We've got a customer with a cord workshop who wants a semi-automatic soldering machine for power cords. The operator puts a stripped cord and a plug pin in place, starts the machine with both hands still on the work, and it makes the joint. They run the machines themselves and their own fitters repair them, so anything that wears or clogs must come off with hand tools, and whatever we buy in should be easy to get again. Plan on 200 machines a year.

It has to fit a bench space 500 wide and 500 deep, under 500 high, loose leads aside, and weigh under 25 kg. The joint should be no more than 80 mm behind the front edge. Supply is 220 V 50 Hz, rated 160 W, and there is clean air at 4 to 6 bar. They want to keep their 150 W soldering station: 132 wide, 110 high, 195 deep, with a separate iron on a cord, gripped at 17 mm diameter, tip up to 550 °C. It must slide out for swapping. Wire is usually 0.8 mm, sometimes 0.6 to 1.2, on 250 g reels, 55 across, 50 wide, 18.4 bore. When the iron is up I want 15 mm clear over the joint, with 25 mm of depth setting and 12 mm of sideways setting for different plugs. Allow 5 seconds from start to clear.

Fingers are close, so if the power drops or someone hits stop, the iron must go up, and nothing may start again by itself. Smoke and loose solder mustn't reach the operator or the finished cords. We're a small sheet-metal and machining shop: no moulds or press dies for this, and two fitters build each machine by hand.

---

## What the joint asks for

The iron needs two positions, a settable lower one and a safe upper one. The wire needs a metered length and a short pull-back, so that no bead hangs from the nozzle. The worst load is a badly set depth stop: the tip then lands on the work with the lift's full thrust. I size the structure for that.

## Lifting a hot iron that must rise by itself

| Choice | Taken | Rejected, and why |
|---|---|---|
| Iron drive | Double-acting air cylinder, 20 bore, 50 stroke | Motor and screw: in a power cut it stops where it is, with the hot tip on the work |
| Iron's place | Beside the cylinder | In line under it: 95 to the tip + 241 iron + 22 rod end + 105 body + 102 tail rod = 565 mm, over the 500 limit |
| Station's place | In a bay under the desk | Beside the same cabinet: 394 + 132 = 526 mm wide |
| Wire drive | Stepper and knurled roller | One-way air ratchet: cannot draw the wire back |

The valve outlet that has air at rest feeds the cylinder's lower port, so dead coils mean iron up. The nozzle's cylinder is piped the same way, and the air jet is shut at rest.

The cylinder's through rod carries a screwed stop sleeve on its upper end. The sleeve's acetal buffer lands on the cylinder cap, so thrust closes inside the cylinder and not through the tip. The sleeve sets the stroke from 20 to 50 mm; I set 34, which brings the tip from 70 to 36 mm above the deck.

## Forces, and what carries them

| Axis | Needs | Has |
|---|---|---|
| Iron lift | 0.38 kg × 9.81 = 3.7 N, plus friction | (20² − 8²) × π/4 × 0.4 MPa = 105 N; 158 N at 6 bar |
| Nozzle lift | 0.09 kg × 9.81 = 0.9 N, plus friction | 26 N at 4 bar, 10 bore |
| Wire feed | Drag of reel and liner, to be measured | 0.13 N m / 6 mm = 22 N, at half the motor's holding torque; at a 16 N pinch the wire may slip sooner, to be tested |

With the stop badly set, the tip pushes back with 158 N. The iron stands 41 mm beside the rod and 55 mm in front of it, 69 mm in all, so the size 12 rail carriage sees about 10.8 N m. Its moment rating must be confirmed, and the clamp's grip on the iron's handle tested at that load.

The column is 15 × 50 mm. Below the rail it sees 158 × 68.5 / (50 × 15² / 6) = 5.8 MPa in sideways bending, plus 158 × 66 / (15 × 50² / 6) = 1.7 MPa fore and aft. At its foot the two M6 screws share 10,800 / 7.5 + 158 N, about 800 N each, and the fore-and-aft moment adds up to 350 N on the front one.

## Bringing wire to the tip

The nozzle has its own guided cylinder behind an upright plate and looks through a window in it. A stop bolt sets the wire between 51 and 38 mm above the deck; I set 38, where it lies 2 mm above the lowered tip's point. That is 49.5 − 38 = 11.5 mm below the feeder's outlet and bends the liner to a radius of about 20 mm, so its drag is to be measured with the nozzle down. A swivel post aims it sideways, 1.4 mm a degree.

The motor hangs under a bent frame. A ball-bearing idler on a sprung lever presses the wire into a 12 mm roller. The spring's lever arm is 27 mm and the idler's 13, so 7.7 N of spring gives 16 N on the wire. The guide noses stand only 12 mm apart, to keep soft wire from buckling.

The reel sits behind the open rear, centred on the wire's line. It fits: its 18.4 mm bore runs on a 17.9 mm shaft, with 64 − 3 − 10 = 51 mm for its 50 mm width. From the edge of the winding the wire runs off at atan(22.5 / 125), about 10°.

## Smoke and drops

A 3 mm copper jet points at the raised tip and on into a 32 mm duct. A hose leads to a trap behind the base, where a drawer catches the drops and carries a carbon-foam pad. I estimate 32 m³/h through the 28 mm bore, or 14 m/s; that needs measuring. Slots 4 mm wide guard both faces of the fan, so the blades stay covered with the drawer out.

## Base and cabinet

The base is 10 mm steel, about 9.4 kg. The cabinet screws into its edges, and an M4 thread leaves 3 mm of plate above and below, behind the bevelled edge; in 6 mm plate it would leave 1. A 15 mm plate would add 4.7 kg and use up the mass margin.

A partition keeps mains out of the left side, where the 24 V board, driver and valves sit. The station slides into a 141 × 120 mm bay, over a window in the base for cooling air.

## Pieces at 200 a year

No dies, so plate, sheet, bar and tube.

| Pieces | Material | Process and what it asks |
|---|---|---|
| Base | Mild steel S235 | Laser, drill jig, milled bevel, powder coat; threads and earth seat masked |
| Cabinet sheets, cover, door | Steel DC01, 1.2 mm | Laser and brake; one inside radius, 1.2 mm |
| Electrical plate | Galvanised DX51D | Laser |
| Column, bracket, clamp, duct plate, nozzle holder, fixture, pinch lever | 6061-T6 | Milled, anodised |
| Spool shaft, collar | 6061-T6 | Turned, anodised |
| Stop sleeve, pinch screw | 11SMnPb30 | Turned, nickel plated |
| Drive roller | 16MnCr5 | Turned, knurled, case-hardened |
| Wire guides, jet sleeve | Brass C360 | Turned |
| Buffer | Acetal | Turned |
| Duct | 304 tube | Mandrel-bent; 2 mm wall for the tight bend |
| Nozzle tube, tip, swivel | 304 | Sawn or turned; tip brazed on |
| Feeder frame | Steel DC01, 1.5 mm | Laser and brake, nickel plated |
| Spool stand, trap, drawer, lid | S235 | Laser and brake, powder coat |
| Distribution board | FR4 | Etched, assembled |

## Bought parts, power and leads

Cylinders, rail, valves, fittings, regulator, motor, driver, fan, touchscreen controller, switches, station relay, lamp and pedal are bought. The 24 V side draws 0.2 + 0.13 + 0.6 + 0.75 + 3 × 0.13 + 0.04 = 2.11 A from a 3.2 A supply.

The stop button sits on the desk above the screen, its head about 175 mm behind the front edge; on the right wall it would be 320 mm back, farther than the mains rocker. It drops a self-holding relay that feeds valves, driver and fan, and a second contact cuts the station. The station's current also runs through a second relay, rated for mains, whose coil has power only while the first one holds; without it the station would warm up again when power returns or the button is released. Only the reset key on the screen pulls the first relay in again. Every socket on the distribution board differs from the rest, so a fitter cannot swap leads there.

Air runs in 8 mm tube to the manifold, then in 4 and 6 mm tubes. The iron's cord arches past the cylinder with slack for the stroke. The pedal starts the cycle, so both hands stay on the work as asked; it has a 2 m lead.

## Building and repairing it

1. Press four dowels into the base. Build the column and duct plate aside.
2. Stand both on their dowels, turn the base up once, and fit their screws and the feet from below.
3. Fit fixture, feeder, trap and reel stand from above.
4. Weld, coat and equip the cabinet, lower it over the base and screw on its skirts.
5. Run tubes and leads, close the rear cover and slide in the station.

The reel comes off with one thumb screw and the drawer with none. Nozzle and roller are each held by a set screw, the iron by one clamp screw. Whether two fitters can build 200 a year isn't shown; the first machines must be timed.

## Against the brief

| Target | Verdict |
|---|---|
| 500 × 500 × 500 mm | Met: about 394 × 440 × 426, drawer knob, fan and tail rod included |
| Under 25 kg | Met by estimate, 20 to 22 kg; to be weighed |
| Joint within 80 mm of the front | Met: 63 mm |
| 160 W | Missed while heating: 150 W station + 51 W on 24 V = 201 W before losses. Draw with a hot tip to be measured. The station leaves 10 W for all the rest, so the buyer must be asked: may the rating rise above 200 W? |
| 15 mm clear over the joint | Met as set: 34 mm under the tip. The nozzle, 7 mm behind the joint, uses its full 15 mm: with the tip set to 38 − 2 = 36 mm above the deck, its 2 mm thick end clears the joint by 2 + 15 − 1 = 16 mm, where a rise of 7 mm would leave only 8. The fixture is 32 mm tall to suit |
| 25 mm depth setting | Missed: the iron has 30 mm, but the nozzle can follow it over only 13 mm. The fixture's seat must be settable in height by the 25 mm instead; the joint lies 36 − 8 = 28 mm above the fixture's floor. How the seat is guided and clamped, and the plugs' room beside its screws, are still to be worked out |
| 12 mm sideways | Met: 16 mm |
| 5 s | To be tested: iron and nozzle take 68 / 150 + 30 / 100 = 0.75 s down and up, and the wire 15 / 24 = 0.63 s, about 1.4 s in all; the rest is for the solder to flow |
| Wire 0.6 to 1.2 mm | Met for 0.8 mm: feeder and 1.5 mm liners take every size. The nozzle is bored 1.1 for 0.8 wire and doesn't suit the rest, so two more, bored 0.9 and 1.5, must come with each machine; they aren't in the model yet |
| Iron up on stop or power cut | Met while there is air |
| No restart | Met: the first relay keeps all motion off, and the second one the station's heat, until the reset key is pressed |
| Smoke and drops | To be tested, the foam's hold on fine smoke above all |
| Station slides out | Met: 132 × 110 mm through a 141 × 120 mm bay; it only rests on the base, and its leads unplug |
| Iron of 17 mm, tip to 550 °C | Grip met: the clamp is bored 17 mm. Heat to be tested with the iron down: the nozzle's end is 7 mm from the iron's axis, and its PTFE liner, good to 260 °C, 23.5 mm |
| Hand-tool repair, parts easy to get again | Repair met: wearing parts come off with hand tools. The NEMA 17 motor and 624 bearing are common sizes, but slide cylinder, valves and touchscreen have their makers' own; second sources must be found before release |

Weak spots, all still open:
- If the air fails, only friction holds the iron up. A spring must lift it with more than 3.7 N plus friction, which has to be measured.
- Nothing guards the fingers from the descending iron. A light guard must close round the joint, hands outside, before the iron's valve can open; the risk assessment must settle its form, and it takes time from the 5 s.
- The feed has no encoder, so slipping wire goes unnoticed and a joint may get too little solder. A sensor must watch the idler turn and report a short feed.

The model that follows has no settable seat, lifting spring, light guard, wire sensor or nozzles for the other wire sizes yet; release waits for all five, for the second sources and for the buyer's answer on the rating.

design.py (build123d, millimetres) builds the pieces and their assembly, and ends with product, the parts list, where each made piece names the folder of its shop programs. Its other words: bodies: what moves as one, the first standing still; joins: how the copies of a body hold; joints: a tree, each at 0 in the pose drawn; after: joints that move first; holds_by: the pair that keeps a setting, or hand, or load; stops: copies that meet at the end of a range; couples: gears, screws, belts and cables; springs: their two ends; cables: drawn only; order: each copy with the way it comes from, and how far; show: about six seconds of the product at work; comes_out: pulls right out; beside: lies by the product; yearly: how many are made in a year; spec: the ratings, loads, sizes and flows of such a product; drives: what moves each axis; tools: tool points with their payload. Part 1 of 4:

FILE: design.py
"""Semi-automatic power cord soldering machine.

An air cylinder lowers a high-frequency iron onto a fixture; a second one lowers the solder nozzle; a stepper feeds the wire;
an air jet blows the tip clean into a fume duct. Heights (names in _H) count from the deck, the top of the base plate.
"""
import math

from build123d import *


X, Y, Z = Vector(1, 0, 0), Vector(0, 1, 0), Vector(0, 0, 1)
CUT = Mode.SUBTRACT
PITCH = {3: 0.5, 4: 0.7, 5: 0.8, 6: 1.0}  # ISO metric coarse
CLEAR = {3: 3.4, 4: 4.5, 5: 5.5, 6: 6.6}  # ISO 273 medium
CLINCH_HOLE = {3: 4.2, 4: 5.4, 5: 6.4}
WIDE_HOLE, GLAND_HOLE = 5, 12.5  # M4 through the welded cabinet; M12 gland
G14, G14_PITCH, G18, G18_PITCH = 13.16, 1.337, 9.73, 0.907  # ISO 228 pipe threads
LEAD_IN = 0.4  # chamfer of machined edges and hole mouths
DOWEL_D, DOWEL_L, DOWEL_OUT = 4, 12, 6
PIN_PRESS, PIN_SLIP = 0.03, 0.07  # reamed holes, under and over an m6 pin

# Base
FOOT_TALL, BASE_T = 15, 10
DECK = FOOT_TALL + BASE_T
BASE_W, BASE_FRONT, BASE_REAR = 378, -205, 155
BASE_CORNER, BASE_BLEND, BASE_BEVEL = (28, 20), 8, 1.5
FEET = [(x, y) for x in (-165, 165) for y in (-155, 110)]

# Cabinet
SHEET, BEND_R = 1.2, 1.2
CAB_X, CAB_FRONT, CAB_H = BASE_W / 2 + SHEET, 14, 262
SHELF_H, LIP = 160, 17
CONSOLE_X, CONSOLE_FRONT, KNEE_H = 9, -77, 140
CONSOLE_MID = (CONSOLE_X + CAB_X) / 2
SLOPE = math.atan2(CAB_H - KNEE_H, CAB_FRONT - CONSOLE_FRONT)
BAY_W, BAY_H, BAY_ROOF_H = 141, 120, 143
SKIRT_YS, SILL_W = (34, 135), 10
SCREEN_AT, SCREEN_SIZE, SCREEN_CUT = (CONSOLE_MID, 68.5), (90, 75), (84, 69)  # across, and up the slope
ROCKER_AT, ROCKER_CUT, ROCKER_TILT = (169, 129), (22, 28.5), 8
CORD_HOLE = (-52, 130)  # y and height in the partition
LOOM_HOLE = (80, 218)
SHELF_HOLE, MAINS_HOLE, EARTH_HOLE = (-6, 136), (160, 138), (136, 143)
SHELF_NOTCH = (22, 42, 141)  # depth, and from y to y: room for the latch; the door shuts on the shelf before it
STOP_AT, STOP_HOLE = (CONSOLE_MID, 129), 22.5  # emergency stop on the desk, above the screen
INLET_AT, INLET_CUT, INLET_SCREWS = (100, 215), (27.5, 32), 40  # IEC 60320 C14
GLAND_AT = (-12, 200)
COVER_TOP = [(x, CAB_H - LIP / 2) for x in (-165, -12, 165)]
COVER_MID = [(x, SHELF_H + LIP / 2) for x in (-150, -30)]
COVER_BAY = [(x, BAY_ROOF_H + LIP / 2) for x in (25, 178)]
COVER_LOW = [(x, -BASE_T / 2) for x in (30, 170)]
VENT = (36, 4)
VENTS = [(x, h + 9 * k) for x, h, n in ((145, 30, 9), (-125, 190, 5), (-75, 190, 5), (45, 190, 5)) for k in range(n)]
REGULATOR_AT, REGULATOR_SCREWS = (62, 100), [(-22, 30), (22, 30)]
COVER_EARTH_AT, BASE_EARTH_AT = (145, 236), (152, 141)
SUPPLY_AT = (75, 85)  # on the bay roof
EARTH_STUDS = [(CONSOLE_MID + 17 * k, -22) for k in range(-2, 3)]  # one for each earth lead, under the screen's cut-out
SUPPLY_HOLES = [(x, y) for x in (-37, 37) for y in (-31, 31)]  # its maker lets a screw in by 2 mm at most
RELAY_AT, RELAY_STUDS, RELAY_FLANGE, RELAY_TALL, RELAY_TAB = (170, 85), 42, 1.5, 27, 8  # the station's relay, beside the supply
LAMP_AT = (-173, 40)

# Door in the left wall
DOOR_Y, DOOR_H = (32, 137), (28, 240)  # the opening
DOOR_GAP, DOOR_WASHER, DOOR_PLAY, DOOR_LIP, DOOR_TAB = 1.5, 1, 1.2, 16, 18
HINGE_X, HINGE_Y = 9 - CAB_X, DOOR_Y[1] - DOOR_GAP - 10  # hidden pivots
LATCH_Y, LATCH_H, LATCH_CUT, LATCH_DROP = 56, 171, (16, 76), 29  # spindle; cut-out; its middle below the spindle
CAM_T, CAM_REACH, CAM_W, CAM_SEAT, SPINDLE_AF = 2, 31, 14, 8, 6

# Electrical plate and valves
MANIFOLD_AT, MANIFOLD_SIZE = (-45, 68.5), (92, 61, 22)
MANIFOLD_HOLES = [(x, y) for x in (-40, 40) for y in (-13.5, 13.5)]
VALVE_PITCH, VALVE_W, VALVE_TALL, VALVE_L, VALVE_PORTS = 22.5, 22, 35, 67, 11
VALVE_SCREWS = [(-8, 24), (8, -24)]
VALVE_XS = [MANIFOLD_AT[0] + k * VALVE_PITCH for k in (-1, 0, 1)]  # nozzle, iron, air jet
VALVE_H = SHELF_H - MANIFOLD_SIZE[2]
PANEL_X, PANEL_Y = (-162, 3), (20, 122)
DRIVER_AT, DRIVER_STUDS = (-128, 71), 88
BOARD_AT, BOARD_SIZE, BOARD_T, BOARD_PILLAR = (-46, 75), (90, 80), 1.6, 10
BOARD_HOLES = [(x, y) for x in (-40, 40) for y in (-35, 35)]
PLATE_H = SHELF_H + SHEET
BOARD_H = PLATE_H + BOARD_PILLAR
PLUGS = {"supply": (33, 3), "stop": (33, 18), "controller": (14, -33), "driver": (-36, -8), "lamp": (-21, -32), "pedal": (29, 33), "fan": (13, 32),
         "jet": (-5, 33), "iron": (-18, 33), "nozzle": (-29, 33), "up": (-36, 22), "down": (-36, 12), "station": (31, -14)}  # on the board
POWER_WAYS, POWER_PITCH, POWER_PEG = {"supply": 2, "stop": 3, "fan": 4, "lamp": 5, "station": 6}, 3.96, (-1.5, 3.4)  # shrouded JST VH headers; their peg from pin 1

# Iron lift
COLUMN_X, COLUMN_T, COLUMN_Y, COLUMN_TALL = -28, 15, (-101, -51), 215
COLUMN_SCREWS, COLUMN_DOWELS = (-85, -67), (-95, -57)
LIFT_Y = -87
RAIL_L, RAIL_H, RAIL_PITCH, RAIL_STACK = 120, 132, 25, 13  # size 12 miniature rail
RAIL_HOLES = [RAIL_H + k * RAIL_PITCH for k in range(-2, 3)]
CARRIAGE_H, CARRIAGE_HOLES = 151, [(a, b) for a in (-10, 10) for b in (-10, 10)]
CYL_W, CYL_D, CYL_L, CYL_CAP, CYL_H = 40, 26, 96, 9, 194  # free-mount cylinder, 20 bore
CYL_HOLES, CYL_HOLE_Z, CYL_PORTS, CYL_GROOVE = 8, 11, (19, 85), 11.7
SPRING_WASHER = 1.2  # under the heads of the cylinder and arm screws
ROD_X, ROD_D, ROD_TOP = COLUMN_X - CYL_W / 2, 8, 207
LIFT_STROKE, LIFT_SET, LIFT_ADJUST = 50, 34, 30  # the whole stroke; what the sleeve leaves of it; the most that it takes off
BUFFER_T, BUFFER_SPIGOT, SLEEVE_D, SLEEVE_L, SLEEVE_HEX, SLEEVE_AF = 3, (11, 4), 15, 40, 8, 13
SLEEVE_BORE, BUFFER_BARB, SLEEVE_GROOVE = (8.5, 29), (11.4, 2), (11.6, 2.65)
SLEEVE_H = CYL_H + CYL_L + CYL_CAP + LIFT_SET + BUFFER_T
BRACKET_X, BRACKET_T, BRACKET_Y, BRACKET_H = COLUMN_X - RAIL_STACK, 12, (-122, -72), (131, 179)
BRACKET_SEAT = 5  # under the heads of the carriage screws
LEDGE_W, LEDGE_REAR, LEDGE_H = 11, -102, (151, 163)
ARM_X, ARM_SCREWS = BRACKET_X - BRACKET_T - LEDGE_W / 2, (-116.5, -107)
IRON_X, IRON_Y, IRON_D, IRON_TIP = -89, -142, 17, 105  # the tip's distance below the top of the clamp
CLAMP_T, CLAMP_SLIT, CLAMP_PINCH, CLAMP_SIDE, CLAMP_FRONT = 12, 2.5, -12, 12, -17
CLAMP_H, CLAMP_SEAT = LEDGE_H[1] + CLAMP_T, (7.5, 4)

# Duct plate, nozzle and air jet
PLATE_X, PLATE_Y, PLATE_T, PLATE_TALL, PLATE_R = (-151, -70), -83, 10, 133, 4
PLATE_SCREWS, PLATE_DOWELS = (-131, -90), (-143, -78)
PLATE_BACK = PLATE_Y + PLATE_T
SPARE_HOLE, WINDOW, WINDOW_H, WINDOW_R = (-145, 127), (24, 31), 34, 4
DUCT_D, DUCT_WALL, DUCT_H, DUCT_R, DUCT_TAIL, DUCT_DROP = 32, 2, 112, 36, 48, 19  # a thick wall for the tight bend
DUCT_SEAT = DUCT_D + 0.4
DUCT_Y = PLATE_Y - 1  # where the elbow begins
DUCT_MOUTH, DUCT_SLANT = 35, 5  # the cut: how far before the elbow's start at the lip, and its lean
JET_D, JET_WALL, JET_R, JET_X = 3, 0.5, 6, -110  # soft copper: after a change of tip it is trimmed with the fingers
JET_PATH = [(0, 21, 0), (0, -15, 0), (-15, -61, -34), (18, -84, -51), (20, -69, -45)]  # from the plate's face; the last leg points at the raised tip, and on into the duct
JET_SLEEVE = 5  # soldered on where the set screw bears
SLIDE_H, SLIDE_SIZE, SLIDE_TABLE, SLIDE_PORTS = 2, (27, 20, 48), 39, (9.5, 35.5)  # guided cylinder, 10 bore
SLIDE_SCREWS = [(-130, 23.5), (-130, 43.5)]
SLIDE_Y = PLATE_BACK + SLIDE_SIZE[1] / 2
NOZZLE_STROKE, NOZZLE_SET, NOZZLE_LEAST = 15, 15, 2  # the whole stroke; as set, the wire meets the lowered tip 2 above its point; the least that the stop leaves
NOZZLE_H, NOZZLE_D, NOZZLE_WALL, NOZZLE_L, NOZZLE_Y = 53, 6, 1.2, 64, -124
NEEDLE_D, NEEDLE_LAP, NEEDLE_L, NEEDLE_BORE, FUNNEL = 7, 5, 16, 1.1, 3  # the nozzle is a change part, bored 0.3 over its wire
SWIVEL_D, SWIVEL_Z, SWIVEL_STEM, SWIVEL_PLAY, AIM_SWING = 12, (-5, 7), 8, 0.04, 24  # the post that aims the nozzle sideways
HOLDER_X, HOLDER_D, HOLDER_LEG, HOLDER_ARM, HOLDER_NOSE, HOLDER_DROP = PLATE_X[0] + SLIDE_TABLE, 14, 6, 9, 10, 33
HOLDER_SCREWS, AIM_SCREW_Z = (-28, -20), SWIVEL_Z[0] - HOLDER_ARM / 2  # from the nozzle's axis
SLIDE_BORE_X, SLIDE_STOP_X, STOP_BOLT_L = 10, 20, 25  # the stop bolt stands in the table's end plate, beside the rod
SLIDE_END = (SLIDE_SIZE[2] + NOZZLE_STROKE + 1, SLIDE_SIZE[2] + NOZZLE_STROKE + 7)  # that plate's faces

# Fixture
FIXTURE_X, FIXTURE_Y, FIXTURE_SIZE, FIXTURE_T = -94, -148.5, (40, 35, 32), 8
SLOT_X, SLOT_L, SLOT_YS, FIXTURE_SCREW_X = 25, 20, (-12.5, 12.5), -70.5
FIXTURE_SCREWS = [(FIXTURE_SCREW_X, FIXTURE_Y + y) for y in SLOT_YS]
FIXTURE_RANGE = [FIXTURE_SCREW_X - FIXTURE_X - SLOT_X + side * (SLOT_L - 4) / 2 for side in (-1, 1)]

# Solder feeder: its origin is on the wire's line, under the frame
FEEDER = Vector(IRON_X, 20, 40)
FRAME_T, FRAME_X, FRAME_Y, FRAME_TALL = 1.5, (-37, 34), 32, 24.5
PILLARS = [(x, y) for x in (-32, 25) for y in (-22, 22)]
FRAME_HOLE = (27.5, 22)  # x and z of a spare hole in both long walls
WIRE_D, WIRE_Z, WIRE_SPAN, WIRE_BORE = 0.8, 9.5, (-18, 40), 1.5  # 3.5 below the raised nozzle
ROLLER_D, ROLLER_Z, ROLLER_L, ROLLER_SCREW, ROLLER_KNURL = 12, 4, 18, 14, (2, 9)
IDLER_D, IDLER_W, SHIM_T, PINCH = 13, 5, 0.5, 0.76  # 624 bearing; the spring presses the wire into the knurl to this thickness
ROLLER_X, IDLER_X = -(ROLLER_D + PINCH) / 2, (IDLER_D + PINCH) / 2
MOTOR_S, MOTOR_L, MOTOR_HOLES = 42.3, 34, [(x, y) for x in (-15.5, 15.5) for y in (-15.5, 15.5)]  # NEMA 17
PIVOT, PIVOT_POST, LEVER_T, LEVER_SWING = (19.5, 13), 12, 5.9, 6
PIVOT_BORE, ROLLER_BORE = 5.03, 5.07  # reamed, on the 5 mm shoulder screw and motor shaft; the roller's may close a little in hardening
LEVER_Z = FRAME_T + PIVOT_POST
LEVER_FACE, LEVER_TAIL, LEVER_HEEL = 20, -44, (22, 22.5)
PUSH_Z, SPRING_Y, GAP_SCREW_Y = LEVER_Z + 3, -14, 20.5
GAP_BACK = 0.25  # the gap screw stands clear of the heel while there is wire; with none, it keeps the idler 0.4 off the knurl
LEVER_SHUT = -math.degrees(GAP_BACK / (GAP_SCREW_Y + 1.2 - PIVOT[1]))
SPRING_D, SPRING_WIRE, SPRING_COILS, SPRING_FITTED, SPRING_FREE = 5, 0.6, 5, 9, 11.5
SPRING_PIN_D, SPRING_PIN_L, SPRING_PIN_OUT, LEVER_W = 3, 8, 2.5, 7.5
PINCH_THREAD, KNOB_D, KNOB_L, SPIGOT = 12, 8, 10, (3.4, 3)
GUIDE_HEAD, GUIDE_THREAD, GUIDE_NOSE, GUIDE_L, GUIDE_SOCKET = (11.5, 8), 6, 4.6, 26, (3.1, 24)
GUIDE_MOUTHS, GUIDE_FUNNEL = (6, 3.6, 4), 60  # funnels in head, nose and socket, and their angle
LINER_D, LINER_OUT = 3, 10  # PTFE tube; the inlet's stands out, so that the wire meets no metal edge
FERRULE_D, FERRULE_WALL, FERRULE_L, FERRULE_SEAT = 5, 1, 8, (5.1, 6.5)  # brass tube on each liner, and its seat in the guide's head
FERRULE_Z = FERRULE_SEAT[1] - GUIDE_HEAD[1]  # the seat's floor

# Spool and extractor, behind the open rear; the reel comes off to the right, the dross drawer to the left; but for the stand's foot
SPOOL_Y, SPOOL_H, SPOOL_W, SPOOL_D, COIL_D = 195, 30, 50, 55, 46  # a reel of 70 clears the base too
SHAFT_D, SHAFT_L, SHAFT_COLLAR, COLLAR_SIZE, COLLAR_SCREW = 18, 64, (24, 3), (30, 10), 6.5
STAND_T, STAND_FOOT, STAND_W, STAND_ARM, STAND_Y = 3, 72, 40, 28, 125
STAND_X = IRON_X - SPOOL_W / 2 - SHAFT_COLLAR[1] - STAND_T  # centres the reel on the wire's line
STAND_SCREWS = [(62, -11), (18, 11)]
TRAP = Vector(-157, 156, 75)  # the middle of its front plate
TRAP_S, TRAP_T, TRAP_L, TRAP_INLET, SPIGOT_L = 70, 1.5, 36.5, (8, 14), 22
TRAP_FOOT, TRAP_LEG, TRAP_SCREWS = 38, (-21.5, 28), [(-15.5, -12), (-15.5, -30)]
DRAWER_PLAY, DRAWER_LIP, DRAWER_TONGUE, PLENUM = 0.4, 18, 6, 6
FAN_S, FAN_T, FAN_HOLES = 60, 38, [(x, y) for x in (-25, 25) for y in (-25, 25)]
GUARD_R, GUARD_PITCH = 28, 6  # finger guards on both faces of the fan, their slots as wide as the vents
GUARD_SLOTS = [(k * GUARD_PITCH, 2 * round(math.sqrt(GUARD_R ** 2 - (k * GUARD_PITCH) ** 2))) for k in range(-4, 5)]  # place and length
FILTER_T, FILTER_SQUEEZE, HOSE_CUFF = 8, 1, 18

# Station, lamp and pedal
STATION_AT, STATION_W, STATION_FACE, STATION_CROWN, STATION_L, STATION_LEAN = (103, -73), 132, 102, 7, 195, 10
STATION_FOOT, FASCIA_SUNK, BEZEL_D = 3, 1.5, 14
STATION_INLET, C13_NOSE = (45, 55), (23, 15.5, 16)  # IEC 60320 C14 in its back
KEYS, DISPLAY, POWER, SOCKET = [(x, 42) for x in (-15.5, 0, 15.5)], (0, 69.5), (-39, 24.5), (39, 24.5)
NECK_PATH = [(0, 0, 14), (-2, -3, 47), (-6, -13, 74), (-8, -35, 100), (-9, -65, 115), (-11, -90, 118), (-12, -110, 114), (-13, -127, 102), (-12, -137, 87), (-11, -141, 72)]
LAMP_WAY = Vector(0.14, -0.25, -1).normalized()
RELIEF_PATH = [(0, 0, 0), (2, 0, 9), (7, 3, 19), (14, 8, 27)]
PEDAL_AT, PEDAL_TURN, PEDAL_W, PEDAL_L, PEDAL_PIVOT, PEDAL_SWING = (-254, -177), -4, 76, 92, (10, 13.5), 4
PEDAL_SUNK = 1  # its pivot screws lie in recesses
PEDAL_LEAD_D, HANK_AT, HANK_R, HANK_TURNS = 5, (120, 240), 50, 3.5  # its 2 m lead reaches the floor; the slack lies coiled behind the console
THROTTLE_AT, THROTTLE_WAY = (-171, -30, 55), Vector(0.2, 0, 1).normalized()  # it hangs in its two tubes


# ---------------------------------------------------------------- features

def facing(origin, axis, across=None):
    axis = Vector(axis).normalized()
    across = Vector(across) if across else (Y if abs(axis.X) > 0.9 else X)
    return Plane(Vector(origin), (across - axis * across.dot(axis)).normalized(), axis)


def block(x0, x1, y0, y1, z0, z1, mode=Mode.ADD):
    with Locations(((x0 + x1) / 2, (y0 + y1) / 2, (z0 + z1) / 2)):
        Box(abs(x1 - x0), abs(y1 - y0), abs(z1 - z0), mode=mode)


def rod(d, start, axis, length, mode=Mode.ADD):
    with Locations(facing(start, axis)):
        Cylinder(d / 2, length, align=(Align.CENTER, Align.CENTER, Align.MIN), mode=mode)


def turned(profile, start=(0, 0, 0), axis=Z, mode=Mode.ADD):
    """Revolves a closed profile of (diameter, length along the axis) points."""
    plane = facing(start, axis)
    section = Face(Wire.make_polygon([plane.from_local_coords((d / 2, 0, z)) for d, z in profile]))
    revolve(section, Axis(plane.origin, plane.z_dir), mode=mode)


def hexagon(af, z, height, mode=Mode.ADD):
    """A hexagon along z whose corners are turned off at both ends."""
    corner = af / math.cos(math.pi / 6)
    with BuildPart() as prism:
        turned([(0, z), (af - 0.1, z), (corner + 0.1, z + 0.06 * af), (corner + 0.1, z + height - 0.06 * af), (af - 0.1, z + height), (0, z + height)])
        with BuildSketch(Plane.XY.offset(z)):
            RegularPolygon(af / 2, 6, major_radius=False)
        extrude(amount=height, mode=Mode.INTERSECT)
    add(prism.part, mode=mode)


def drill_point(d):
    return d / 2 / math.tan(math.radians(70))


def drilled(d, start, axis, depth, lead=0):
    """A blind hole that ends in the drill's point."""
    mouth = [(d + 2 * lead, 0), (d, lead)] if lead else [(d, 0)]
    turned([(0, 0), *mouth, (d, depth), (0, depth + drill_point(d))], start, axis, CUT)


def tapped(m, start, axis, depth):
    """A blind thread, drilled three pitches deeper."""
    rod(m, start, axis, depth, CUT)
    drilled(m - PITCH[m], start, axis, depth + 3 * PITCH[m])


def funnel(mouth, start, axis):
    """Leads the solder wire into a bore."""
    turned([(0, 0), (mouth, 0), (0, mouth / 2 / math.tan(math.radians(GUIDE_FUNNEL / 2)))], start, axis, CUT)


def flutes(d, z, height, count, width):
    with Locations((0, 0, z + height / 2)), PolarLocations(d / 2, count):
        Box(width, width, height, mode=CUT)


def beside(points, distance):
    """The polyline that runs at a distance to the left of another."""
    points = [Vector(p) for p in points]
    normals = [Z.cross((b - a).normalized()) for a, b in zip(points, points[1:])]
    return [p + (m + n) * (distance / (1 + m.dot(n))) for p, m, n in zip(points, normals[:1] + normals, normals + normals[-1:])]


def rounded(points, radii):
    """The lines and arcs of a polyline whose corners are rounded, each by its own radius (0: sharp)."""
    points = [Vector(p) for p in points]
    edges, last = [], points[0]
    for a, b, c, r in zip(points, points[1:], points[2:], radii):
        u, v = (b - a).normalized(), (c - b).normalized()
        cut = r * math.tan(math.radians(u.get_angle(v)) / 2)
        if (b - u * cut - last).length > 1e-6:
            edges.append(Edge.make_line(last, b - u * cut))
        if r:
            edges.append(Edge.make_tangent_arc(b - u * cut, u, b + v * cut))
        last = b + v * cut
    return edges + [Edge.make_line(last, points[-1])]


def outline(corners):
    """A face from corners (x, y) or (x, y, radius), listed anticlockwise."""
    start = (Vector(corners[0][:2]) + Vector(corners[-1][:2])) / 2
    face = Face(Wire(rounded([start, *(c[:2] for c in corners), start], [c[2] if len(c) > 2 else 0 for c in corners])))
    return face.clean()


def bent(points, plane, t=SHEET, r=BEND_R):
    """The section of a bent sheet: its outer corners, with the metal to their left and every bend to the left."""
    inner, bends = beside(points, t), len(points) - 2
    ends = [Edge.make_line(Vector(points[k]), inner[k]) for k in (0, -1)]
    return plane * Face(Wire(rounded(points, [r + t] * bends) + ends[1:] + rounded(inner[::-1], [r] * bends) + ends[:1]))


def ribbed(path, crest, root, pitch):
    """A wound or corrugated length along a path."""
    count = 2 * round(path.length / pitch)
    return Solid.make_loft([Wire.make_circle((crest if k % 2 else root) / 2, facing(path @ (k / count), path % (k / count), X)) for k in range(count + 1)], ruled=True)


def piped(path, d):
    return Solid.sweep(Face(Wire.make_circle(d / 2, facing(path @ 0, path % 0))), path)


# ---------------------------------------------------------------- base and cabinet

BASE_TAPPED = {  # through
    3: [(FEEDER.X + x, FEEDER.Y + y) for x, y in PILLARS],
    4: [*FIXTURE_SCREWS, BASE_EARTH_AT, *((TRAP.X + x, TRAP.Y + y) for x, y in TRAP_SCREWS)],
    5: [*FEET, *((STAND_X + x, STAND_Y + y) for x, y in STAND_SCREWS)]}
BASE_CLEAR = {
    5: [(x, PLATE_Y + PLATE_T / 2) for x in PLATE_SCREWS],
    6: [(COLUMN_X + COLUMN_T / 2, y) for y in COLUMN_SCREWS]}
BASE_DOWELS = [(x, PLATE_Y + PLATE_T / 2) for x in PLATE_DOWELS] + [(COLUMN_X + COLUMN_T / 2, y) for y in COLUMN_DOWELS]
BASE_EDGE_HOLES = [((side * BASE_W / 2, y, -BASE_T / 2), X * -side) for side in (-1, 1) for y in SKIRT_YS] + [((x, BASE_REAR, h), -Y) for x, h in COVER_LOW]
BASE_EDGE_THREAD = 9
BASE_WINDOW = (STATION_AT[0], 40, 84, 180)  # x, y, width, length: cooling air under the station


def base_outline():
    x, (across, along) = BASE_W / 2, BASE_CORNER
    return outline([(-x, BASE_REAR), (-x, BASE_FRONT + along, BASE_BLEND), (across - x, BASE_FRONT, BASE_BLEND), (x - across, BASE_FRONT, BASE_BLEND),
                    (x, BASE_FRONT + along, BASE_BLEND), (x, BASE_REAR)])


def base_window():
    return Pos(*BASE_WINDOW[:2]) * RectangleRounded(*BASE_WINDOW[2:], 10, mode=Mode.PRIVATE).face()


def make_base():
    window = base_window()
    with BuildPart() as base:
        extrude(base_outline(), BASE_T, dir=-Z)
        chamfer(base.edges().group_by(Axis.Z)[-1], BASE_BEVEL)
        extrude(window, BASE_T, dir=-Z, mode=CUT)
        for d, places in [*BASE_TAPPED.items(), *((CLEAR[m], p) for m, p in BASE_CLEAR.items())]:
            with Locations(*places):
                Hole(d / 2)
        for x, y in BASE_DOWELS:  # blind: the dowel is pressed to the floor
            drilled(DOWEL_D - PIN_PRESS, (x, y, 0), -Z, DOWEL_L - DOWEL_OUT, LEAD_IN)
        for start, way in BASE_EDGE_HOLES:
            tapped(4, start, way, BASE_EDGE_THREAD)
    return base.part


HOOD_SECTION = [(BASE_REAR, CAB_H - LIP), (BASE_REAR, CAB_H), (CAB_FRONT, CAB_H), (CONSOLE_FRONT, KNEE_H), (CONSOLE_FRONT, 0)]
DESK = Plane((0, CONSOLE_FRONT, KNEE_H), X, (0, -math.sin(SLOPE), math.cos(SLOPE)))  # the console's sloping face


def make_hood():
    """Roof, sloping desk and the console's front, in one sheet."""
    with BuildPart() as hood:
        extrude(bent(HOOD_SECTION, Plane.YZ.offset(CONSOLE_X)), CAB_X - CONSOLE_X, dir=X)
        extrude(bent(HOOD_SECTION[:3], Plane.YZ.offset(-CAB_X)), CAB_X + CONSOLE_X, dir=X)
        block(CONSOLE_X - SHEET, CONSOLE_X, CAB_FRONT, CAB_FRONT + 2 * SHEET, CAB_H - SHEET, CAB_H, CUT)  # bend relief
        block(CONSOLE_MID - BAY_W / 2, CONSOLE_MID + BAY_W / 2, CONSOLE_FRONT, CONSOLE_FRONT + SHEET, 0, BAY_H, CUT)
        with BuildSketch(DESK):
            with Locations(SCREEN_AT):
                Rectangle(*SCREEN_CUT)
            with Locations(ROCKER_AT):
                Rectangle(*ROCKER_CUT)
            with Locations(STOP_AT):
                Circle(STOP_HOLE / 2)
        extrude(amount=-SHEET, mode=CUT)
        rod(8.5, (*LAMP_AT, CAB_H), -Z, SHEET, CUT)
        for x, h in COVER_TOP:
            rod(CLINCH_HOLE[4], (x, BASE_REAR, h), -Y, SHEET, CUT)
    return hood.part


def under_hood(corners=4):
    """The upper edge of a wall, which follows the inside of the hood from the rear forward."""
    inner = beside(HOOD_SECTION, SHEET)
    return [HOOD_SECTION[0], (inner[0].X, inner[0].Y), *((p.X, p.Y, BEND_R) for p in inner[1:corners])]


def make_right_wall():
    with BuildPart() as wall:
        shape = outline([(CONSOLE_FRONT + SHEET, 0), (CAB_FRONT, 0), (CAB_FRONT, -BASE_T), (BASE_REAR, -BASE_T), *under_hood()])
        extrude(Plane.YZ * shape, SHEET, dir=X)
        for y in SKIRT_YS:
            rod(WIDE_HOLE, (0, y, -BASE_T / 2), X, SHEET, CUT)
    return wall.part


def make_partition():
    with BuildPart() as wall:
        extrude(Plane.YZ * outline([(CONSOLE_FRONT + SHEET, 0), (BASE_REAR, 0), *under_hood()]), SHEET, dir=X)
        for y, h in (CORD_HOLE, LOOM_HOLE):  # the iron's plug passes the first
            rod(20, (0, y, h), X, SHEET, CUT)
    return wall.part


def make_left_wall():
    """The door's frame, with two tabs turned in for its pivots."""
    low, high, root, y0, y1 = *DOOR_H, BEND_R + SHEET, HINGE_Y - DOOR_TAB / 2, HINGE_Y + DOOR_TAB / 2
    with BuildPart() as wall:
        extrude(Plane.YZ * outline([(CAB_FRONT, CAB_H - SHEET), (CAB_FRONT, -BASE_T), (BASE_REAR, -BASE_T), *under_hood(2)]), SHEET, dir=X)
        block(0, SHEET, *DOOR_Y, low, high, CUT)
        block(0, SHEET, y0 - SHEET, y1 + SHEET, low - root - SHEET, high + root + SHEET, CUT)  # bend reliefs
        for section in ([(DOOR_LIP, low), (0, low), (0, low - root - SHEET)], [(0, high + root + SHEET), (0, high), (DOOR_LIP, high)]):
            extrude(bent(section, Plane.XZ.offset(-y0)), DOOR_TAB, dir=Y)
        rod(4.3, (HINGE_X + CAB_X, HINGE_Y, low - SHEET), Z, high - low + 2 * SHEET, CUT)
        for y in SKIRT_YS:
            rod(WIDE_HOLE, (0, y, -BASE_T / 2), X, SHEET, CUT)
    return wall.part


def make_sill():
    """The left wall stands on the deck on this strip."""
    with BuildPart() as sill:
        block(0, SILL_W, 0, BASE_REAR - CAB_FRONT, 0, SHEET)
    return sill.part


def make_shelf():
    """The header over the left opening, and the floor of the 24 V compartment behind it."""
    with BuildPart() as shelf:
        section = [(CAB_FRONT, CAB_H - SHEET), (CAB_FRONT, SHELF_H), (BASE_REAR, SHELF_H), (BASE_REAR, SHELF_H + LIP)]
        extrude(bent(section, Plane.YZ.offset(-BASE_W / 2)), CONSOLE_X + BASE_W / 2, dir=X)
        block(-BASE_W / 2, SHELF_NOTCH[0] - BASE_W / 2, *SHELF_NOTCH[1:], SHELF_H, SHELF_H + SHEET, CUT)
        rod(20, (*SHELF_HOLE, SHELF_H), Z, SHEET, CUT)
        for x, y in MANIFOLD_HOLES:
            rod(CLEAR[4], (MANIFOLD_AT[0] + x, MANIFOLD_AT[1] + y, SHELF_H), Z, SHEET, CUT)
        for x, h in COVER_MID:
            rod(CLINCH_HOLE[4], (x, BASE_REAR, h), -Y, SHEET, CUT)
    return shelf.part


def make_bay_roof():
    """Shuts the mains compartment off from the station's bay."""
    front = CONSOLE_FRONT + (BAY_ROOF_H + SHEET - KNEE_H) / math.tan(SLOPE) + SHEET / math.sin(SLOPE)
    with BuildPart() as roof:
        extrude(bent([(front, 0), (BASE_REAR, 0), (BASE_REAR, LIP)], Plane.YZ.offset(CONSOLE_X + SHEET)), BASE_W / 2 - CONSOLE_X - SHEET, dir=X)
        rod(GLAND_HOLE, (*MAINS_HOLE, 0), Z, SHEET, CUT)
        rod(5, (*EARTH_HOLE, 0), Z, SHEET, CUT)
        for x, y in EARTH_STUDS:
            rod(4, (x, y, 0), Z, SHEET, CUT)
        for x, y in SUPPLY_HOLES:
            rod(4, (SUPPLY_AT[0] + x, SUPPLY_AT[1] + y, 0), Z, SHEET, CUT)
        for side in (-1, 1):
            rod(3, (RELAY_AT[0], RELAY_AT[1] + side * RELAY_STUDS / 2, 0), Z, SHEET, CUT)
        for x, h in COVER_BAY:
            rod(CLINCH_HOLE[4], (x, BASE_REAR, h - BAY_ROOF_H), -Y, SHEET, CUT)
    return roof.part


def make_rear_cover():
    with BuildPart() as cover:
        shape = outline([(-CAB_X, CAB_H, 2), (-CAB_X, SHELF_H, 2), (CONSOLE_X, SHELF_H, 2), (CONSOLE_X, -BASE_T, 2), (CAB_X, -BASE_T, 2), (CAB_X, CAB_H, 2)])
        extrude(Plane.XZ * shape, SHEET, dir=Y)
        with BuildSketch(Plane.XZ):
            with Locations(*COVER_TOP, *COVER_MID, *COVER_BAY, *COVER_LOW):
                Circle(WIDE_HOLE / 2)
            with Locations(*VENTS):
                SlotOverall(*VENT)
            with Locations(GLAND_AT):
                Circle(GLAND_HOLE / 2)
            with Locations(COVER_EARTH_AT):
                Circle(4 / 2)
            with Locations(INLET_AT):
                RectangleRounded(*INLET_CUT, 2)
                with GridLocations(INLET_SCREWS, 0, 2, 1):
                    Circle(CLINCH_HOLE[3] / 2)
            with Locations(REGULATOR_AT), Locations(*REGULATOR_SCREWS):
                Circle(CLINCH_HOLE[4] / 2)
        extrude(amount=-SHEET, mode=CUT)
    return cover.part


def make_door():
    low, high = DOOR_H[0] + DOOR_WASHER, DOOR_H[1] - DOOR_WASHER - DOOR_PLAY
    with BuildPart() as door:
        extrude(bent([(DOOR_LIP, high), (0, high), (0, low), (DOOR_LIP, low)], Plane.XZ.offset(-DOOR_Y[0] - DOOR_GAP)), DOOR_Y[1] - DOOR_Y[0] - 2 * DOOR_GAP, dir=Y)
        rod(CLEAR[5], (HINGE_X + CAB_X, HINGE_Y, low), Z, high - low, CUT)
        with BuildSketch(Plane.YZ):
            with Locations((LATCH_Y, LATCH_H - LATCH_DROP)):
                Rectangle(*LATCH_CUT)
        extrude(amount=SHEET, mode=CUT)
    return door.part


def make_electrical_plate():
    with BuildPart() as plate:
        block(*PANEL_X, *PANEL_Y, 0, SHEET)
        fillet(plate.edges().filter_by(Axis.Z), 3)
        with Locations(MANIFOLD_AT), Locations(*MANIFOLD_HOLES):
            Hole(CLINCH_HOLE[4] / 2)
        with Locations(BOARD_AT), Locations(*BOARD_HOLES):
            Hole(CLINCH_HOLE[3] / 2)
        with Locations(DRIVER_AT), GridLocations(0, DRIVER_STUDS, 1, 2):
            Hole(3 / 2)
    return plate.part


def make_distribution_board():
    """Fuse, stop relay, freewheel diodes and a socket for every 24 V lead, no two alike."""
    with BuildPart() as board:
        with BuildSketch():
            Rectangle(*BOARD_SIZE)
            with Locations(*BOARD_HOLES):
                Circle(3.2 / 2, mode=CUT)
            with Locations(*[(PLUGS[name][0] - (ways - 1) * POWER_PITCH / 2, PLUGS[name][1]) for name, ways in POWER_WAYS.items()]), Locations(POWER_PEG):
                Circle(1.45 / 2, mode=CUT)
        extrude(amount=BOARD_T)
    return board.part


# ---------------------------------------------------------------- iron lift

COLUMN_THREAD, RAIL_THREAD, PLATE_THREAD, ROD_THREAD, LEDGE_THREAD = 14, 7, 12, 9, LEDGE_H[1] - LEDGE_H[0]


def make_column():
    """Origin: under the rail's seat, on the deck."""
    with BuildPart() as column:
        block(0, COLUMN_T, COLUMN_Y[0] - LIFT_Y, COLUMN_Y[1] - LIFT_Y, 0, COLUMN_TALL)
        chamfer([e for f in column.faces().filter_by(Axis.X) for e in f.edges()], LEAD_IN)
        for h in RAIL_HOLES:
            tapped(3, (0, 0, h), X, RAIL_THREAD)
        for y in (-CYL_HOLES, CYL_HOLES):
            rod(5, (0, y, CYL_H + CYL_HOLE_Z), X, COLUMN_T, CUT)
        for y in COLUMN_SCREWS:
            tapped(6, (COLUMN_T / 2, y - LIFT_Y, 0), Z, COLUMN_THREAD)
        for y in COLUMN_DOWELS:
            drilled(DOWEL_D + PIN_SLIP, (COLUMN_T / 2, y - LIFT_Y, 0), Z, DOWEL_OUT + 2, LEAD_IN)
    return column.part


def make_carriage_bracket():
    """Origin: the middle of the carriage's top."""
    y0, y1, z0, z1 = *(y - LIFT_Y for y in BRACKET_Y), *(h - CARRIAGE_H for h in BRACKET_H)
    with BuildPart() as bracket:
        block(-BRACKET_T, 0, y0, y1, z0, z1)
        chamfer(bracket.faces().sort_by(Axis.X)[-1].edges(), LEAD_IN)
        block(-BRACKET_T - LEDGE_W, -BRACKET_T, y0, LEDGE_REAR - LIFT_Y, *(h - CARRIAGE_H for h in LEDGE_H))
        for y, z in CARRIAGE_HOLES:
            rod(CLEAR[3], (0, y, z), -X, BRACKET_T, CUT)
            rod(6, (-BRACKET_SEAT, y, z), -X, BRACKET_T - BRACKET_SEAT, CUT)
        tapped(6, (ROD_X - BRACKET_X, 0, z1), -Z, ROD_THREAD)
        for y in ARM_SCREWS:
            rod(5, (ARM_X - BRACKET_X, y - LIFT_Y, LEDGE_H[1] - CARRIAGE_H), -Z, LEDGE_THREAD, CUT)
    return bracket.part


def clamp_outline():
    right, left, rear = BRACKET_X - BRACKET_T - IRON_X, BRACKET_X - BRACKET_T - LEDGE_W - IRON_X, LEDGE_REAR - IRON_Y
    return outline([(-CLAMP_SIDE, CLAMP_FRONT + 2), (2 - CLAMP_SIDE, CLAMP_FRONT), (8, CLAMP_FRONT), (16, CLAMP_FRONT + 8), (16, -4, 4), (right, 16), (right, rear),
                    (left, rear), (left, 22, 4), (left - 10, CLAMP_SIDE, 4), (5 - CLAMP_SIDE, CLAMP_SIDE), (-CLAMP_SIDE, CLAMP_SIDE - 5)])


def make_iron_clamp():
    """Origin: the iron's axis, in the top face. The pinch screw draws the slit shut."""
    with BuildPart() as clamp:
        extrude(clamp_outline(), CLAMP_T, dir=-Z)
        chamfer(clamp.edges().group_by(Axis.Z)[-1], LEAD_IN)
        turned([(0, 0), (IRON_D + 2 * LEAD_IN, 0), (IRON_D, LEAD_IN), (IRON_D, CLAMP_T), (0, CLAMP_T)], axis=-Z, mode=CUT)
        block(-CLAMP_SLIT / 2, CLAMP_SLIT / 2, CLAMP_FRONT, 0, -CLAMP_T, 0, CUT)
        rod(4, (0, CLAMP_PINCH, -CLAMP_T / 2), X, 16, CUT)
        rod(CLEAR[4], (0, CLAMP_PINCH, -CLAMP_T / 2), -X, CLAMP_SIDE, CUT)
        rod(CLAMP_SEAT[0], (-CLAMP_SIDE, CLAMP_PINCH, -CLAMP_T / 2), X, CLAMP_SEAT[1], CUT)
        with Locations(*[(ARM_X - IRON_X, y - IRON_Y) for y in ARM_SCREWS]):
            Hole(CLEAR[5] / 2)
    return clamp.part


BUFFER_SEAT, BUFFER_NECK = BUFFER_BARB[1] - 0.1 + SLEEVE_GROOVE[1], BUFFER_SPIGOT[0] + 0.08


def make_stop_sleeve():
    with BuildPart() as sleeve:
        turned([(0, 0), (SLEEVE_D - 2 * LEAD_IN, 0), (SLEEVE_D, LEAD_IN), (SLEEVE_D, SLEEVE_L - 1), (SLEEVE_D - 2, SLEEVE_L), (0, SLEEVE_L)])
        with BuildSketch(Plane.XY.offset(SLEEVE_L)):
            Circle(SLEEVE_D)
            RegularPolygon(SLEEVE_AF / 2, 6, major_radius=False, mode=CUT)
        extrude(amount=-SLEEVE_HEX, mode=CUT)
        Hole(6 / 2)
        drilled(SLEEVE_BORE[0], (0, 0, 0), Z, SLEEVE_BORE[1])
        rod(BUFFER_SPIGOT[0], (0, 0, 0), Z, BUFFER_SEAT, CUT)
        rod(SLEEVE_GROOVE[0], (0, 0, BUFFER_SEAT), -Z, SLEEVE_GROOVE[1], CUT)
    return sleeve.part


BUFFER_PROFILE = [(SLEEVE_D, -BUFFER_T), (SLEEVE_D, 0), (BUFFER_NECK, 0), (BUFFER_NECK, BUFFER_BARB[1]), BUFFER_BARB,
                  (BUFFER_BARB[0], BUFFER_BARB[1] + LEAD_IN), (BUFFER_SPIGOT[0] - 0.7, BUFFER_SPIGOT[1])]


def make_buffer():
    """Pressed into the sleeve until its barb springs out in the groove."""
    with BuildPart() as buffer:
        turned([(SLEEVE_BORE[0], -BUFFER_T), *BUFFER_PROFILE, (SLEEVE_BORE[0], BUFFER_SPIGOT[1])])
    return buffer.part


# ---------------------------------------------------------------- duct plate, nozzle, fixture

JET_SCREW_SEAT = 9  # the thread of the jet's set screw starts this far down


def plate_outline():
    x0, x1 = (x - IRON_X for x in PLATE_X)
    return outline([(x0, 0), (x1, 0), (x1, PLATE_TALL, PLATE_R), (x0, PLATE_TALL, PLATE_R)])


def make_duct_plate():
    """Origin: in the front face under the duct, on the deck."""
    with BuildPart() as plate:
        extrude(Plane.XZ * plate_outline(), PLATE_T, dir=Y)
        with BuildSketch(Plane.XZ):
            with Locations((0, WINDOW_H + WINDOW[1] / 2)):
                RectangleRounded(*WINDOW, WINDOW_R)
            with Locations((0, DUCT_H)):
                Circle(DUCT_SEAT / 2)
        extrude(amount=-PLATE_T, mode=CUT)
        chamfer(plate.faces().sort_by(Axis.Y)[0].edges(), LEAD_IN)
        for d, (x, h) in [(4, SPARE_HOLE), (JET_SLEEVE + 0.1, (JET_X, DUCT_H)), *((3, p) for p in SLIDE_SCREWS)]:
            rod(d, (x - IRON_X, 0, h), Y, PLATE_T, CUT)
        rod(4, (0, PLATE_T / 2, PLATE_TALL), -Z, PLATE_TALL - DUCT_H, CUT)  # set screws from above
        rod(4, (JET_X - IRON_X, PLATE_T / 2, PLATE_TALL), -Z, PLATE_TALL - DUCT_H, CUT)
        drilled(CLEAR[4], (JET_X - IRON_X, PLATE_T / 2, PLATE_TALL), -Z, JET_SCREW_SEAT)
        for x in PLATE_SCREWS:
            tapped(5, (x - IRON_X, PLATE_T / 2, 0), Z, PLATE_THREAD)
        for x in PLATE_DOWELS:
            drilled(DOWEL_D + PIN_SLIP, (x - IRON_X, PLATE_T / 2, 0), Z, DOWEL_OUT + 2, LEAD_IN)
    return plate.part


DUCT_PATH = [(0, DUCT_TAIL, 0), (0, -DUCT_R, 0), (0, -DUCT_R, -DUCT_R - DUCT_DROP)]


def make_duct():
    """Origin: on the axis, where the elbow begins."""
    path = Wire(rounded(DUCT_PATH, [DUCT_R]))
    with BuildPart() as duct:
        with BuildSketch(Plane.XZ.offset(-DUCT_TAIL)):
            Circle(DUCT_D / 2)
            Circle(DUCT_D / 2 - DUCT_WALL, mode=CUT)
        sweep(path=path)
        split(bisect_by=facing((0, -DUCT_MOUTH, DUCT_PATH[-1][2]), Y.rotate(Axis.X, DUCT_SLANT)))
    return duct.part


def make_air_jet():
    path = Wire(rounded(JET_PATH, [JET_R] * 3))
    with BuildPart() as jet:
        with BuildSketch(facing(JET_PATH[0], -Y)):
            Circle(JET_D / 2)
            Circle(JET_D / 2 - JET_WALL, mode=CUT)
        sweep(path=path)
    return jet.part


JET_SLEEVE_PROFILE = [(JET_SLEEVE - 2 * LEAD_IN, 0), (JET_SLEEVE, LEAD_IN), (JET_SLEEVE, PLATE_T)]


def make_jet_sleeve():
    """Takes the set screw's force off the soft tube."""
    with BuildPart() as sleeve:
        turned([(JET_D + 0.1, 0), *JET_SLEEVE_PROFILE, (JET_D + 0.1, PLATE_T)])
    return sleeve.part


def holder_outline():
    left, top, under = HOLDER_X - IRON_X, SWIVEL_Z[0], SWIVEL_Z[0] - HOLDER_ARM
    return outline([(left, -HOLDER_DROP), (left + HOLDER_LEG, -HOLDER_DROP), (left + HOLDER_LEG, under, 3.2), (HOLDER_NOSE, under, 1), (HOLDER_NOSE, top, 1), (left, top)])


def make_nozzle_holder():
    """Origin: on the nozzle's axis."""
    with BuildPart() as holder:
        extrude(Plane.XZ * holder_outline(), HOLDER_D / 2, both=True)
        turned([(0, 0), (SWIVEL_STEM + 2 * LEAD_IN, 0), (SWIVEL_STEM, LEAD_IN), (SWIVEL_STEM, HOLDER_ARM), (0, HOLDER_ARM)], (0, 0, SWIVEL_Z[0]), -Z, CUT)
        rod(4, (0, 0, AIM_SCREW_Z), X, HOLDER_NOSE, CUT)
        for z in HOLDER_SCREWS:
            rod(CLEAR[3], (HOLDER_X - IRON_X, 0, z), X, HOLDER_LEG + 1, CUT)
    return holder.part


SWIVEL_PROFILE = [(SWIVEL_STEM - 1, SWIVEL_Z[0] - HOLDER_ARM), (SWIVEL_STEM - SWIVEL_PLAY, SWIVEL_Z[0] - HOLDER_ARM + 0.5), (SWIVEL_STEM - SWIVEL_PLAY, SWIVEL_Z[0]),
                  (SWIVEL_D, SWIVEL_Z[0]), (SWIVEL_D, SWIVEL_Z[1] - LEAD_IN), (SWIVEL_D - 2 * LEAD_IN, SWIVEL_Z[1])]


def make_nozzle_swivel():
    """Turns in the holder to aim the wire sideways."""
    with BuildPart() as swivel:
        turned([(0, SWIVEL_PROFILE[0][1]), *SWIVEL_PROFILE, (0, SWIVEL_Z[1])])
        rod(NOZZLE_D + 0.1, (0, -SWIVEL_D / 2, 0), Y, SWIVEL_D, CUT)
        rod(3, (0, 0, 0), Z, SWIVEL_Z[1], CUT)
    return swivel.part


def tube(d, wall, length):
    with BuildPart() as length_of_tube:
        rod(d, (0, 0, 0), Z, length)
        Hole(d / 2 - wall)
    return length_of_tube.part


def make_nozzle_tube():
    return tube(NOZZLE_D, NOZZLE_WALL, NOZZLE_L)


NEEDLE_SPIGOT = NOZZLE_D - 2 * NOZZLE_WALL - 0.1
NEEDLE_PROFILE = [(NEEDLE_SPIGOT, 0), (NEEDLE_SPIGOT, NEEDLE_LAP), (NEEDLE_D, NEEDLE_LAP), (NEEDLE_D, NEEDLE_LAP + 2), (2.8, NEEDLE_LAP + 4), (2.1, NEEDLE_L)]


def make_nozzle_tip():
    """Its spigot is brazed into the tube; the funnel leads the wire in from the liner."""
    with BuildPart() as tip:
        turned([(0, 0), *NEEDLE_PROFILE, (0, NEEDLE_L)])
        Hole(NEEDLE_BORE / 2)
        funnel(FUNNEL, (0, 0, 0), Z)
    return tip.part

def make_fixture():
    width, depth, tall = FIXTURE_SIZE
    with BuildPart() as fixture:
        extrude(Plane.XZ * outline([(0, tall), (0, 0), (width, 0), (width, FIXTURE_T), (FIXTURE_T, FIXTURE_T), (FIXTURE_T, tall)]), depth / 2, both=True)
        with BuildSketch():
            with Locations(*[(SLOT_X, y) for y in SLOT_YS]):
                SlotCenterToCenter(SLOT_L - CLEAR[4], CLEAR[4])
        extrude(amount=FIXTURE_T, mode=CUT)
    return fixture.part


# ---------------------------------------------------------------- solder feeder and spool

def make_feeder_frame():
    (x0, x1), outer = FRAME_X, 2 * FRAME_T
    slot_end = PIVOT[0] + (LEVER_FACE - PIVOT[0]) / math.cos(math.radians(LEVER_SWING)) + (FRAME_Y + PIVOT[1]) * math.tan(math.radians(LEVER_SWING))
    with BuildPart() as frame:
        section = [(-FRAME_Y, FRAME_TALL), (-FRAME_Y, 0), (FRAME_Y, 0), (FRAME_Y, FRAME_TALL)]
        extrude(bent(section, Plane.YZ.offset(x0), FRAME_T, FRAME_T), x1 - outer - 1 - x0, dir=X)
        extrude(bent([(0, 0), (x1, 0), (x1, FRAME_TALL)], Plane.XZ, FRAME_T, FRAME_T), FRAME_Y - outer - 1, both=True)
        with BuildSketch():
            with Locations(*PILLARS, *[(ROLLER_X + x, y) for x, y in MOTOR_HOLES]):
                Circle(CLEAR[3] / 2)
            with Locations((ROLLER_X, 0)):
                Circle(22.3 / 2)  # NEMA 17 pilot
            with Locations(PIVOT):
                Circle(4.3 / 2)
        extrude(amount=FRAME_T, mode=CUT)
        rod(6.3, (0, -FRAME_Y, WIRE_Z), Y, 2 * FRAME_Y, CUT)
        rod(2, (FRAME_HOLE[0], -FRAME_Y, FRAME_HOLE[1]), Y, 2 * FRAME_Y, CUT)
        block(LEVER_FACE - 6, slot_end, -FRAME_Y, FRAME_T - FRAME_Y, LEVER_Z - 0.6, LEVER_Z + LEVER_T + 0.6, CUT)
        rod(CLINCH_HOLE[5], (x1, SPRING_Y, PUSH_Z), -X, FRAME_T, CUT)
        rod(CLINCH_HOLE[3], (x1, GAP_SCREW_Y, PUSH_Z), -X, FRAME_T, CUT)
    return frame.part


def lever_outline():
    return outline([(LEVER_FACE - 4, LEVER_TAIL, 1.5), (LEVER_FACE, LEVER_TAIL, 1.5), (LEVER_FACE, 2, 4), (PIVOT[0] + 5, 8, 3), (PIVOT[0] + 5, 15, 2), (LEVER_HEEL[0], 17.5, 3.2), LEVER_HEEL,
                    (PIVOT[0] - 4, LEVER_HEEL[1], 1), (PIVOT[0] - 6, 9, 4), (IDLER_X - 4.5, 3.5, 3), (IDLER_X - 4.5, -3.5, 3), (LEVER_FACE - LEVER_W, -9, 4), (LEVER_FACE - LEVER_W, -19, 3), (LEVER_FACE - 4, -25, 4)])


def make_pinch_lever():
    """In the feeder's plan. The knurl draws new wire in under the jog key."""
    with BuildPart() as lever:
        extrude(lever_outline(), LEVER_T, dir=Z)
        with Locations(PIVOT):
            Hole(PIVOT_BORE / 2)
        with Locations((IDLER_X, 0)):
            Hole(4 / 2)
        drilled(SPRING_PIN_D - PIN_PRESS, (LEVER_FACE, SPRING_Y, PUSH_Z - LEVER_Z), -X, SPRING_PIN_L - SPRING_PIN_OUT, LEAD_IN)
    return lever.part


ROLLER_PROFILE = [(ROLLER_D - 2 * LEAD_IN, 0), (ROLLER_D, LEAD_IN), (ROLLER_D, ROLLER_L - LEAD_IN), (ROLLER_D - 2 * LEAD_IN, ROLLER_L)]


def make_drive_roller():
    """Knurled and case-hardened where it bites the wire; its set screw bears on the shaft's flat."""
    with BuildPart() as roller:
        turned([(ROLLER_BORE, 0), *ROLLER_PROFILE, (ROLLER_BORE, ROLLER_L)])
        rod(3, (0, 0, ROLLER_SCREW), Y, ROLLER_D, CUT)
    return roller.part


PINCH_SCREW_PROFILE = [(SPIGOT[0] - 0.6, -SPIGOT[1]), (SPIGOT[0], 0.3 - SPIGOT[1]), (SPIGOT[0], 0), (5, 0), (5, PINCH_THREAD - 2), (3.8, PINCH_THREAD - 2), (3.8, PINCH_THREAD),
                       (KNOB_D, PINCH_THREAD), (KNOB_D, PINCH_THREAD + KNOB_L)]


def make_pinch_screw():
    """Its shoulder is the spring's seat; the knob is knurled."""
    with BuildPart() as screw:
        turned([(0, -SPIGOT[1]), *PINCH_SCREW_PROFILE, (0, PINCH_THREAD + KNOB_L)])
    return screw.part


def make_pinch_spring():
    return tube(SPRING_D, SPRING_WIRE, SPRING_FITTED)


GUIDE_PROFILE = [(GUIDE_HEAD[0], -GUIDE_HEAD[1]), (GUIDE_HEAD[0], 0), (GUIDE_NOSE, 0), (GUIDE_NOSE, 1.3), (6, 1.3), (6, GUIDE_THREAD - 0.7), (GUIDE_NOSE, GUIDE_THREAD),
                 (GUIDE_NOSE, GUIDE_L - 0.2), (GUIDE_NOSE - 0.4, GUIDE_L)]


def make_wire_guide():
    """Inlet and outlet of the feeder; the socket takes 3 mm PTFE tube, and the head its ferrule under a thumb screw."""
    with BuildPart() as guide:
        turned([(0, -GUIDE_HEAD[1]), *GUIDE_PROFILE, (0, GUIDE_L)])
        Hole(WIRE_BORE / 2)
        drilled(GUIDE_SOCKET[0], (0, 0, -GUIDE_HEAD[1]), Z, GUIDE_SOCKET[1])
        drilled(FERRULE_SEAT[0], (0, 0, -GUIDE_HEAD[1]), Z, FERRULE_SEAT[1])
        funnel(GUIDE_MOUTHS[0], (0, 0, -GUIDE_HEAD[1]), Z)
        funnel(GUIDE_MOUTHS[1], (0, 0, GUIDE_L), -Z)
        funnel(GUIDE_MOUTHS[2], (0, 0, FERRULE_Z), Z)
        rod(3, (-GUIDE_HEAD[0] / 2, 0, -GUIDE_HEAD[1] / 2), X, GUIDE_HEAD[0], CUT)
    return guide.part


def make_liner_ferrule():
    """Takes the thumb screw's force off the soft liner. Its countersunk end is crimped on by 0.1, which leaves the wire free."""
    with BuildPart() as ferrule:
        rod(FERRULE_D, (0, 0, 0), Z, FERRULE_L)
        drilled(FERRULE_D - 2 * FERRULE_WALL, (0, 0, FERRULE_L), -Z, FERRULE_L, LEAD_IN)
    return ferrule.part


def make_spool_stand():
    """Its arm carries the reel out behind the base."""
    half, reach, low, high = STAND_W / 2, SPOOL_Y - STAND_Y, SPOOL_H - STAND_ARM / 2, SPOOL_H + STAND_ARM / 2
    arm = outline([(-half, low), (reach + STAND_ARM / 2, low, 12), (reach + STAND_ARM / 2, high, 12), (half, high, 12), (-half, low + 8, 3)])
    with BuildPart() as stand:
        extrude(bent([(0, low), (0, 0), (STAND_FOOT, 0)], Plane.XZ, STAND_T, STAND_T), half, both=True)
        extrude(Plane.YZ * arm, STAND_T, dir=X)
        rod(CLEAR[6], (0, reach, SPOOL_H), X, STAND_T, CUT)
        for x, y in STAND_SCREWS:
            rod(CLEAR[5], (x, y, 0), Z, STAND_T, CUT)
    return stand.part


SHAFT_PROFILE, SHAFT_THREAD = [(SHAFT_COLLAR[0], 0), SHAFT_COLLAR, (SHAFT_D - 0.1, SHAFT_COLLAR[1]), (SHAFT_D - 0.1, SHAFT_L - 1), (SHAFT_D - 2.1, SHAFT_L)], 15


def make_spool_shaft():
    with BuildPart() as shaft:
        turned([(0, 0), *SHAFT_PROFILE, (0, SHAFT_L)])
        tapped(6, (0, 0, 0), Z, SHAFT_THREAD)
    return shaft.part


COLLAR_PROFILE = [(COLLAR_SIZE[0], 0), (COLLAR_SIZE[0], COLLAR_SIZE[1] - LEAD_IN), (COLLAR_SIZE[0] - 2 * LEAD_IN, COLLAR_SIZE[1])]


def make_spool_collar():
    with BuildPart() as collar:
        turned([(SHAFT_D, 0), *COLLAR_PROFILE, (SHAFT_D, COLLAR_SIZE[1])])
        rod(3, (0, 0, COLLAR_SCREW), X, COLLAR_SIZE[0], CUT)
    return collar.part


# ---------------------------------------------------------------- dross trap and extractor

def make_trap_stand():
    """Front and right end of the trap, on a leg with a foot. Origin, as for box and drawer: the middle of the front."""
    half = TRAP_S / 2
    with BuildPart() as stand:
        extrude(bent([(-half, 0), (half, 0), (half, TRAP_L)], Plane.XY, TRAP_T, TRAP_T), half, both=True)
        extrude(bent([(-TRAP_FOOT, -TRAP.Z), (TRAP_T, -TRAP.Z), (TRAP_T, -half)], Plane.YZ.offset(TRAP_LEG[0]), TRAP_T, TRAP_T), TRAP_LEG[1] - TRAP_LEG[0], dir=X)
        rod(DUCT_D - 2 * DUCT_WALL, (TRAP_INLET[0], 0, TRAP_INLET[1]), Y, TRAP_T, CUT)
        for x, y in TRAP_SCREWS:
            rod(CLEAR[4], (x, y, -TRAP.Z), Z, TRAP_T, CUT)
    return stand.part


def make_trap_box():
    """Floor, back and top; the fan sits on its back, whose slots guard the blades while the drawer is out."""
    half = TRAP_S / 2
    with BuildPart() as box:
        extrude(bent([(TRAP_T, -half), (TRAP_L, -half), (TRAP_L, half), (TRAP_T, half)], Plane.YZ.offset(-half), TRAP_T, TRAP_T), TRAP_S - TRAP_T, dir=X)
        fillet(box.edges().filter_by(Axis.Z).group_by(Axis.Y)[0].group_by(Axis.X)[-1], TRAP_T)  # clears the stand's bend
        with BuildSketch(Plane.XZ.offset(-TRAP_L)):
            for z, length in GUARD_SLOTS:
                with Locations((0, z)):
                    SlotOverall(length, VENT[1])
        extrude(amount=TRAP_T, mode=CUT)
        for x, z in FAN_HOLES:
            rod(CLINCH_HOLE[4], (x, TRAP_L, z), -Y, TRAP_T, CUT)
    return box.part


DRAWER_X = (-TRAP_S / 2 - SHEET, TRAP_S / 2 - TRAP_T - DRAWER_PLAY)  # outside faces
DRAWER_Y = (TRAP_T + DRAWER_PLAY, TRAP_L - TRAP_T - PLENUM)
DRAWER_Z = (TRAP_T - TRAP_S / 2 + 0.2, TRAP_S / 2 - TRAP_T - DRAWER_PLAY - 0.4)
KNOB_AT = (10, 0)  # y and z
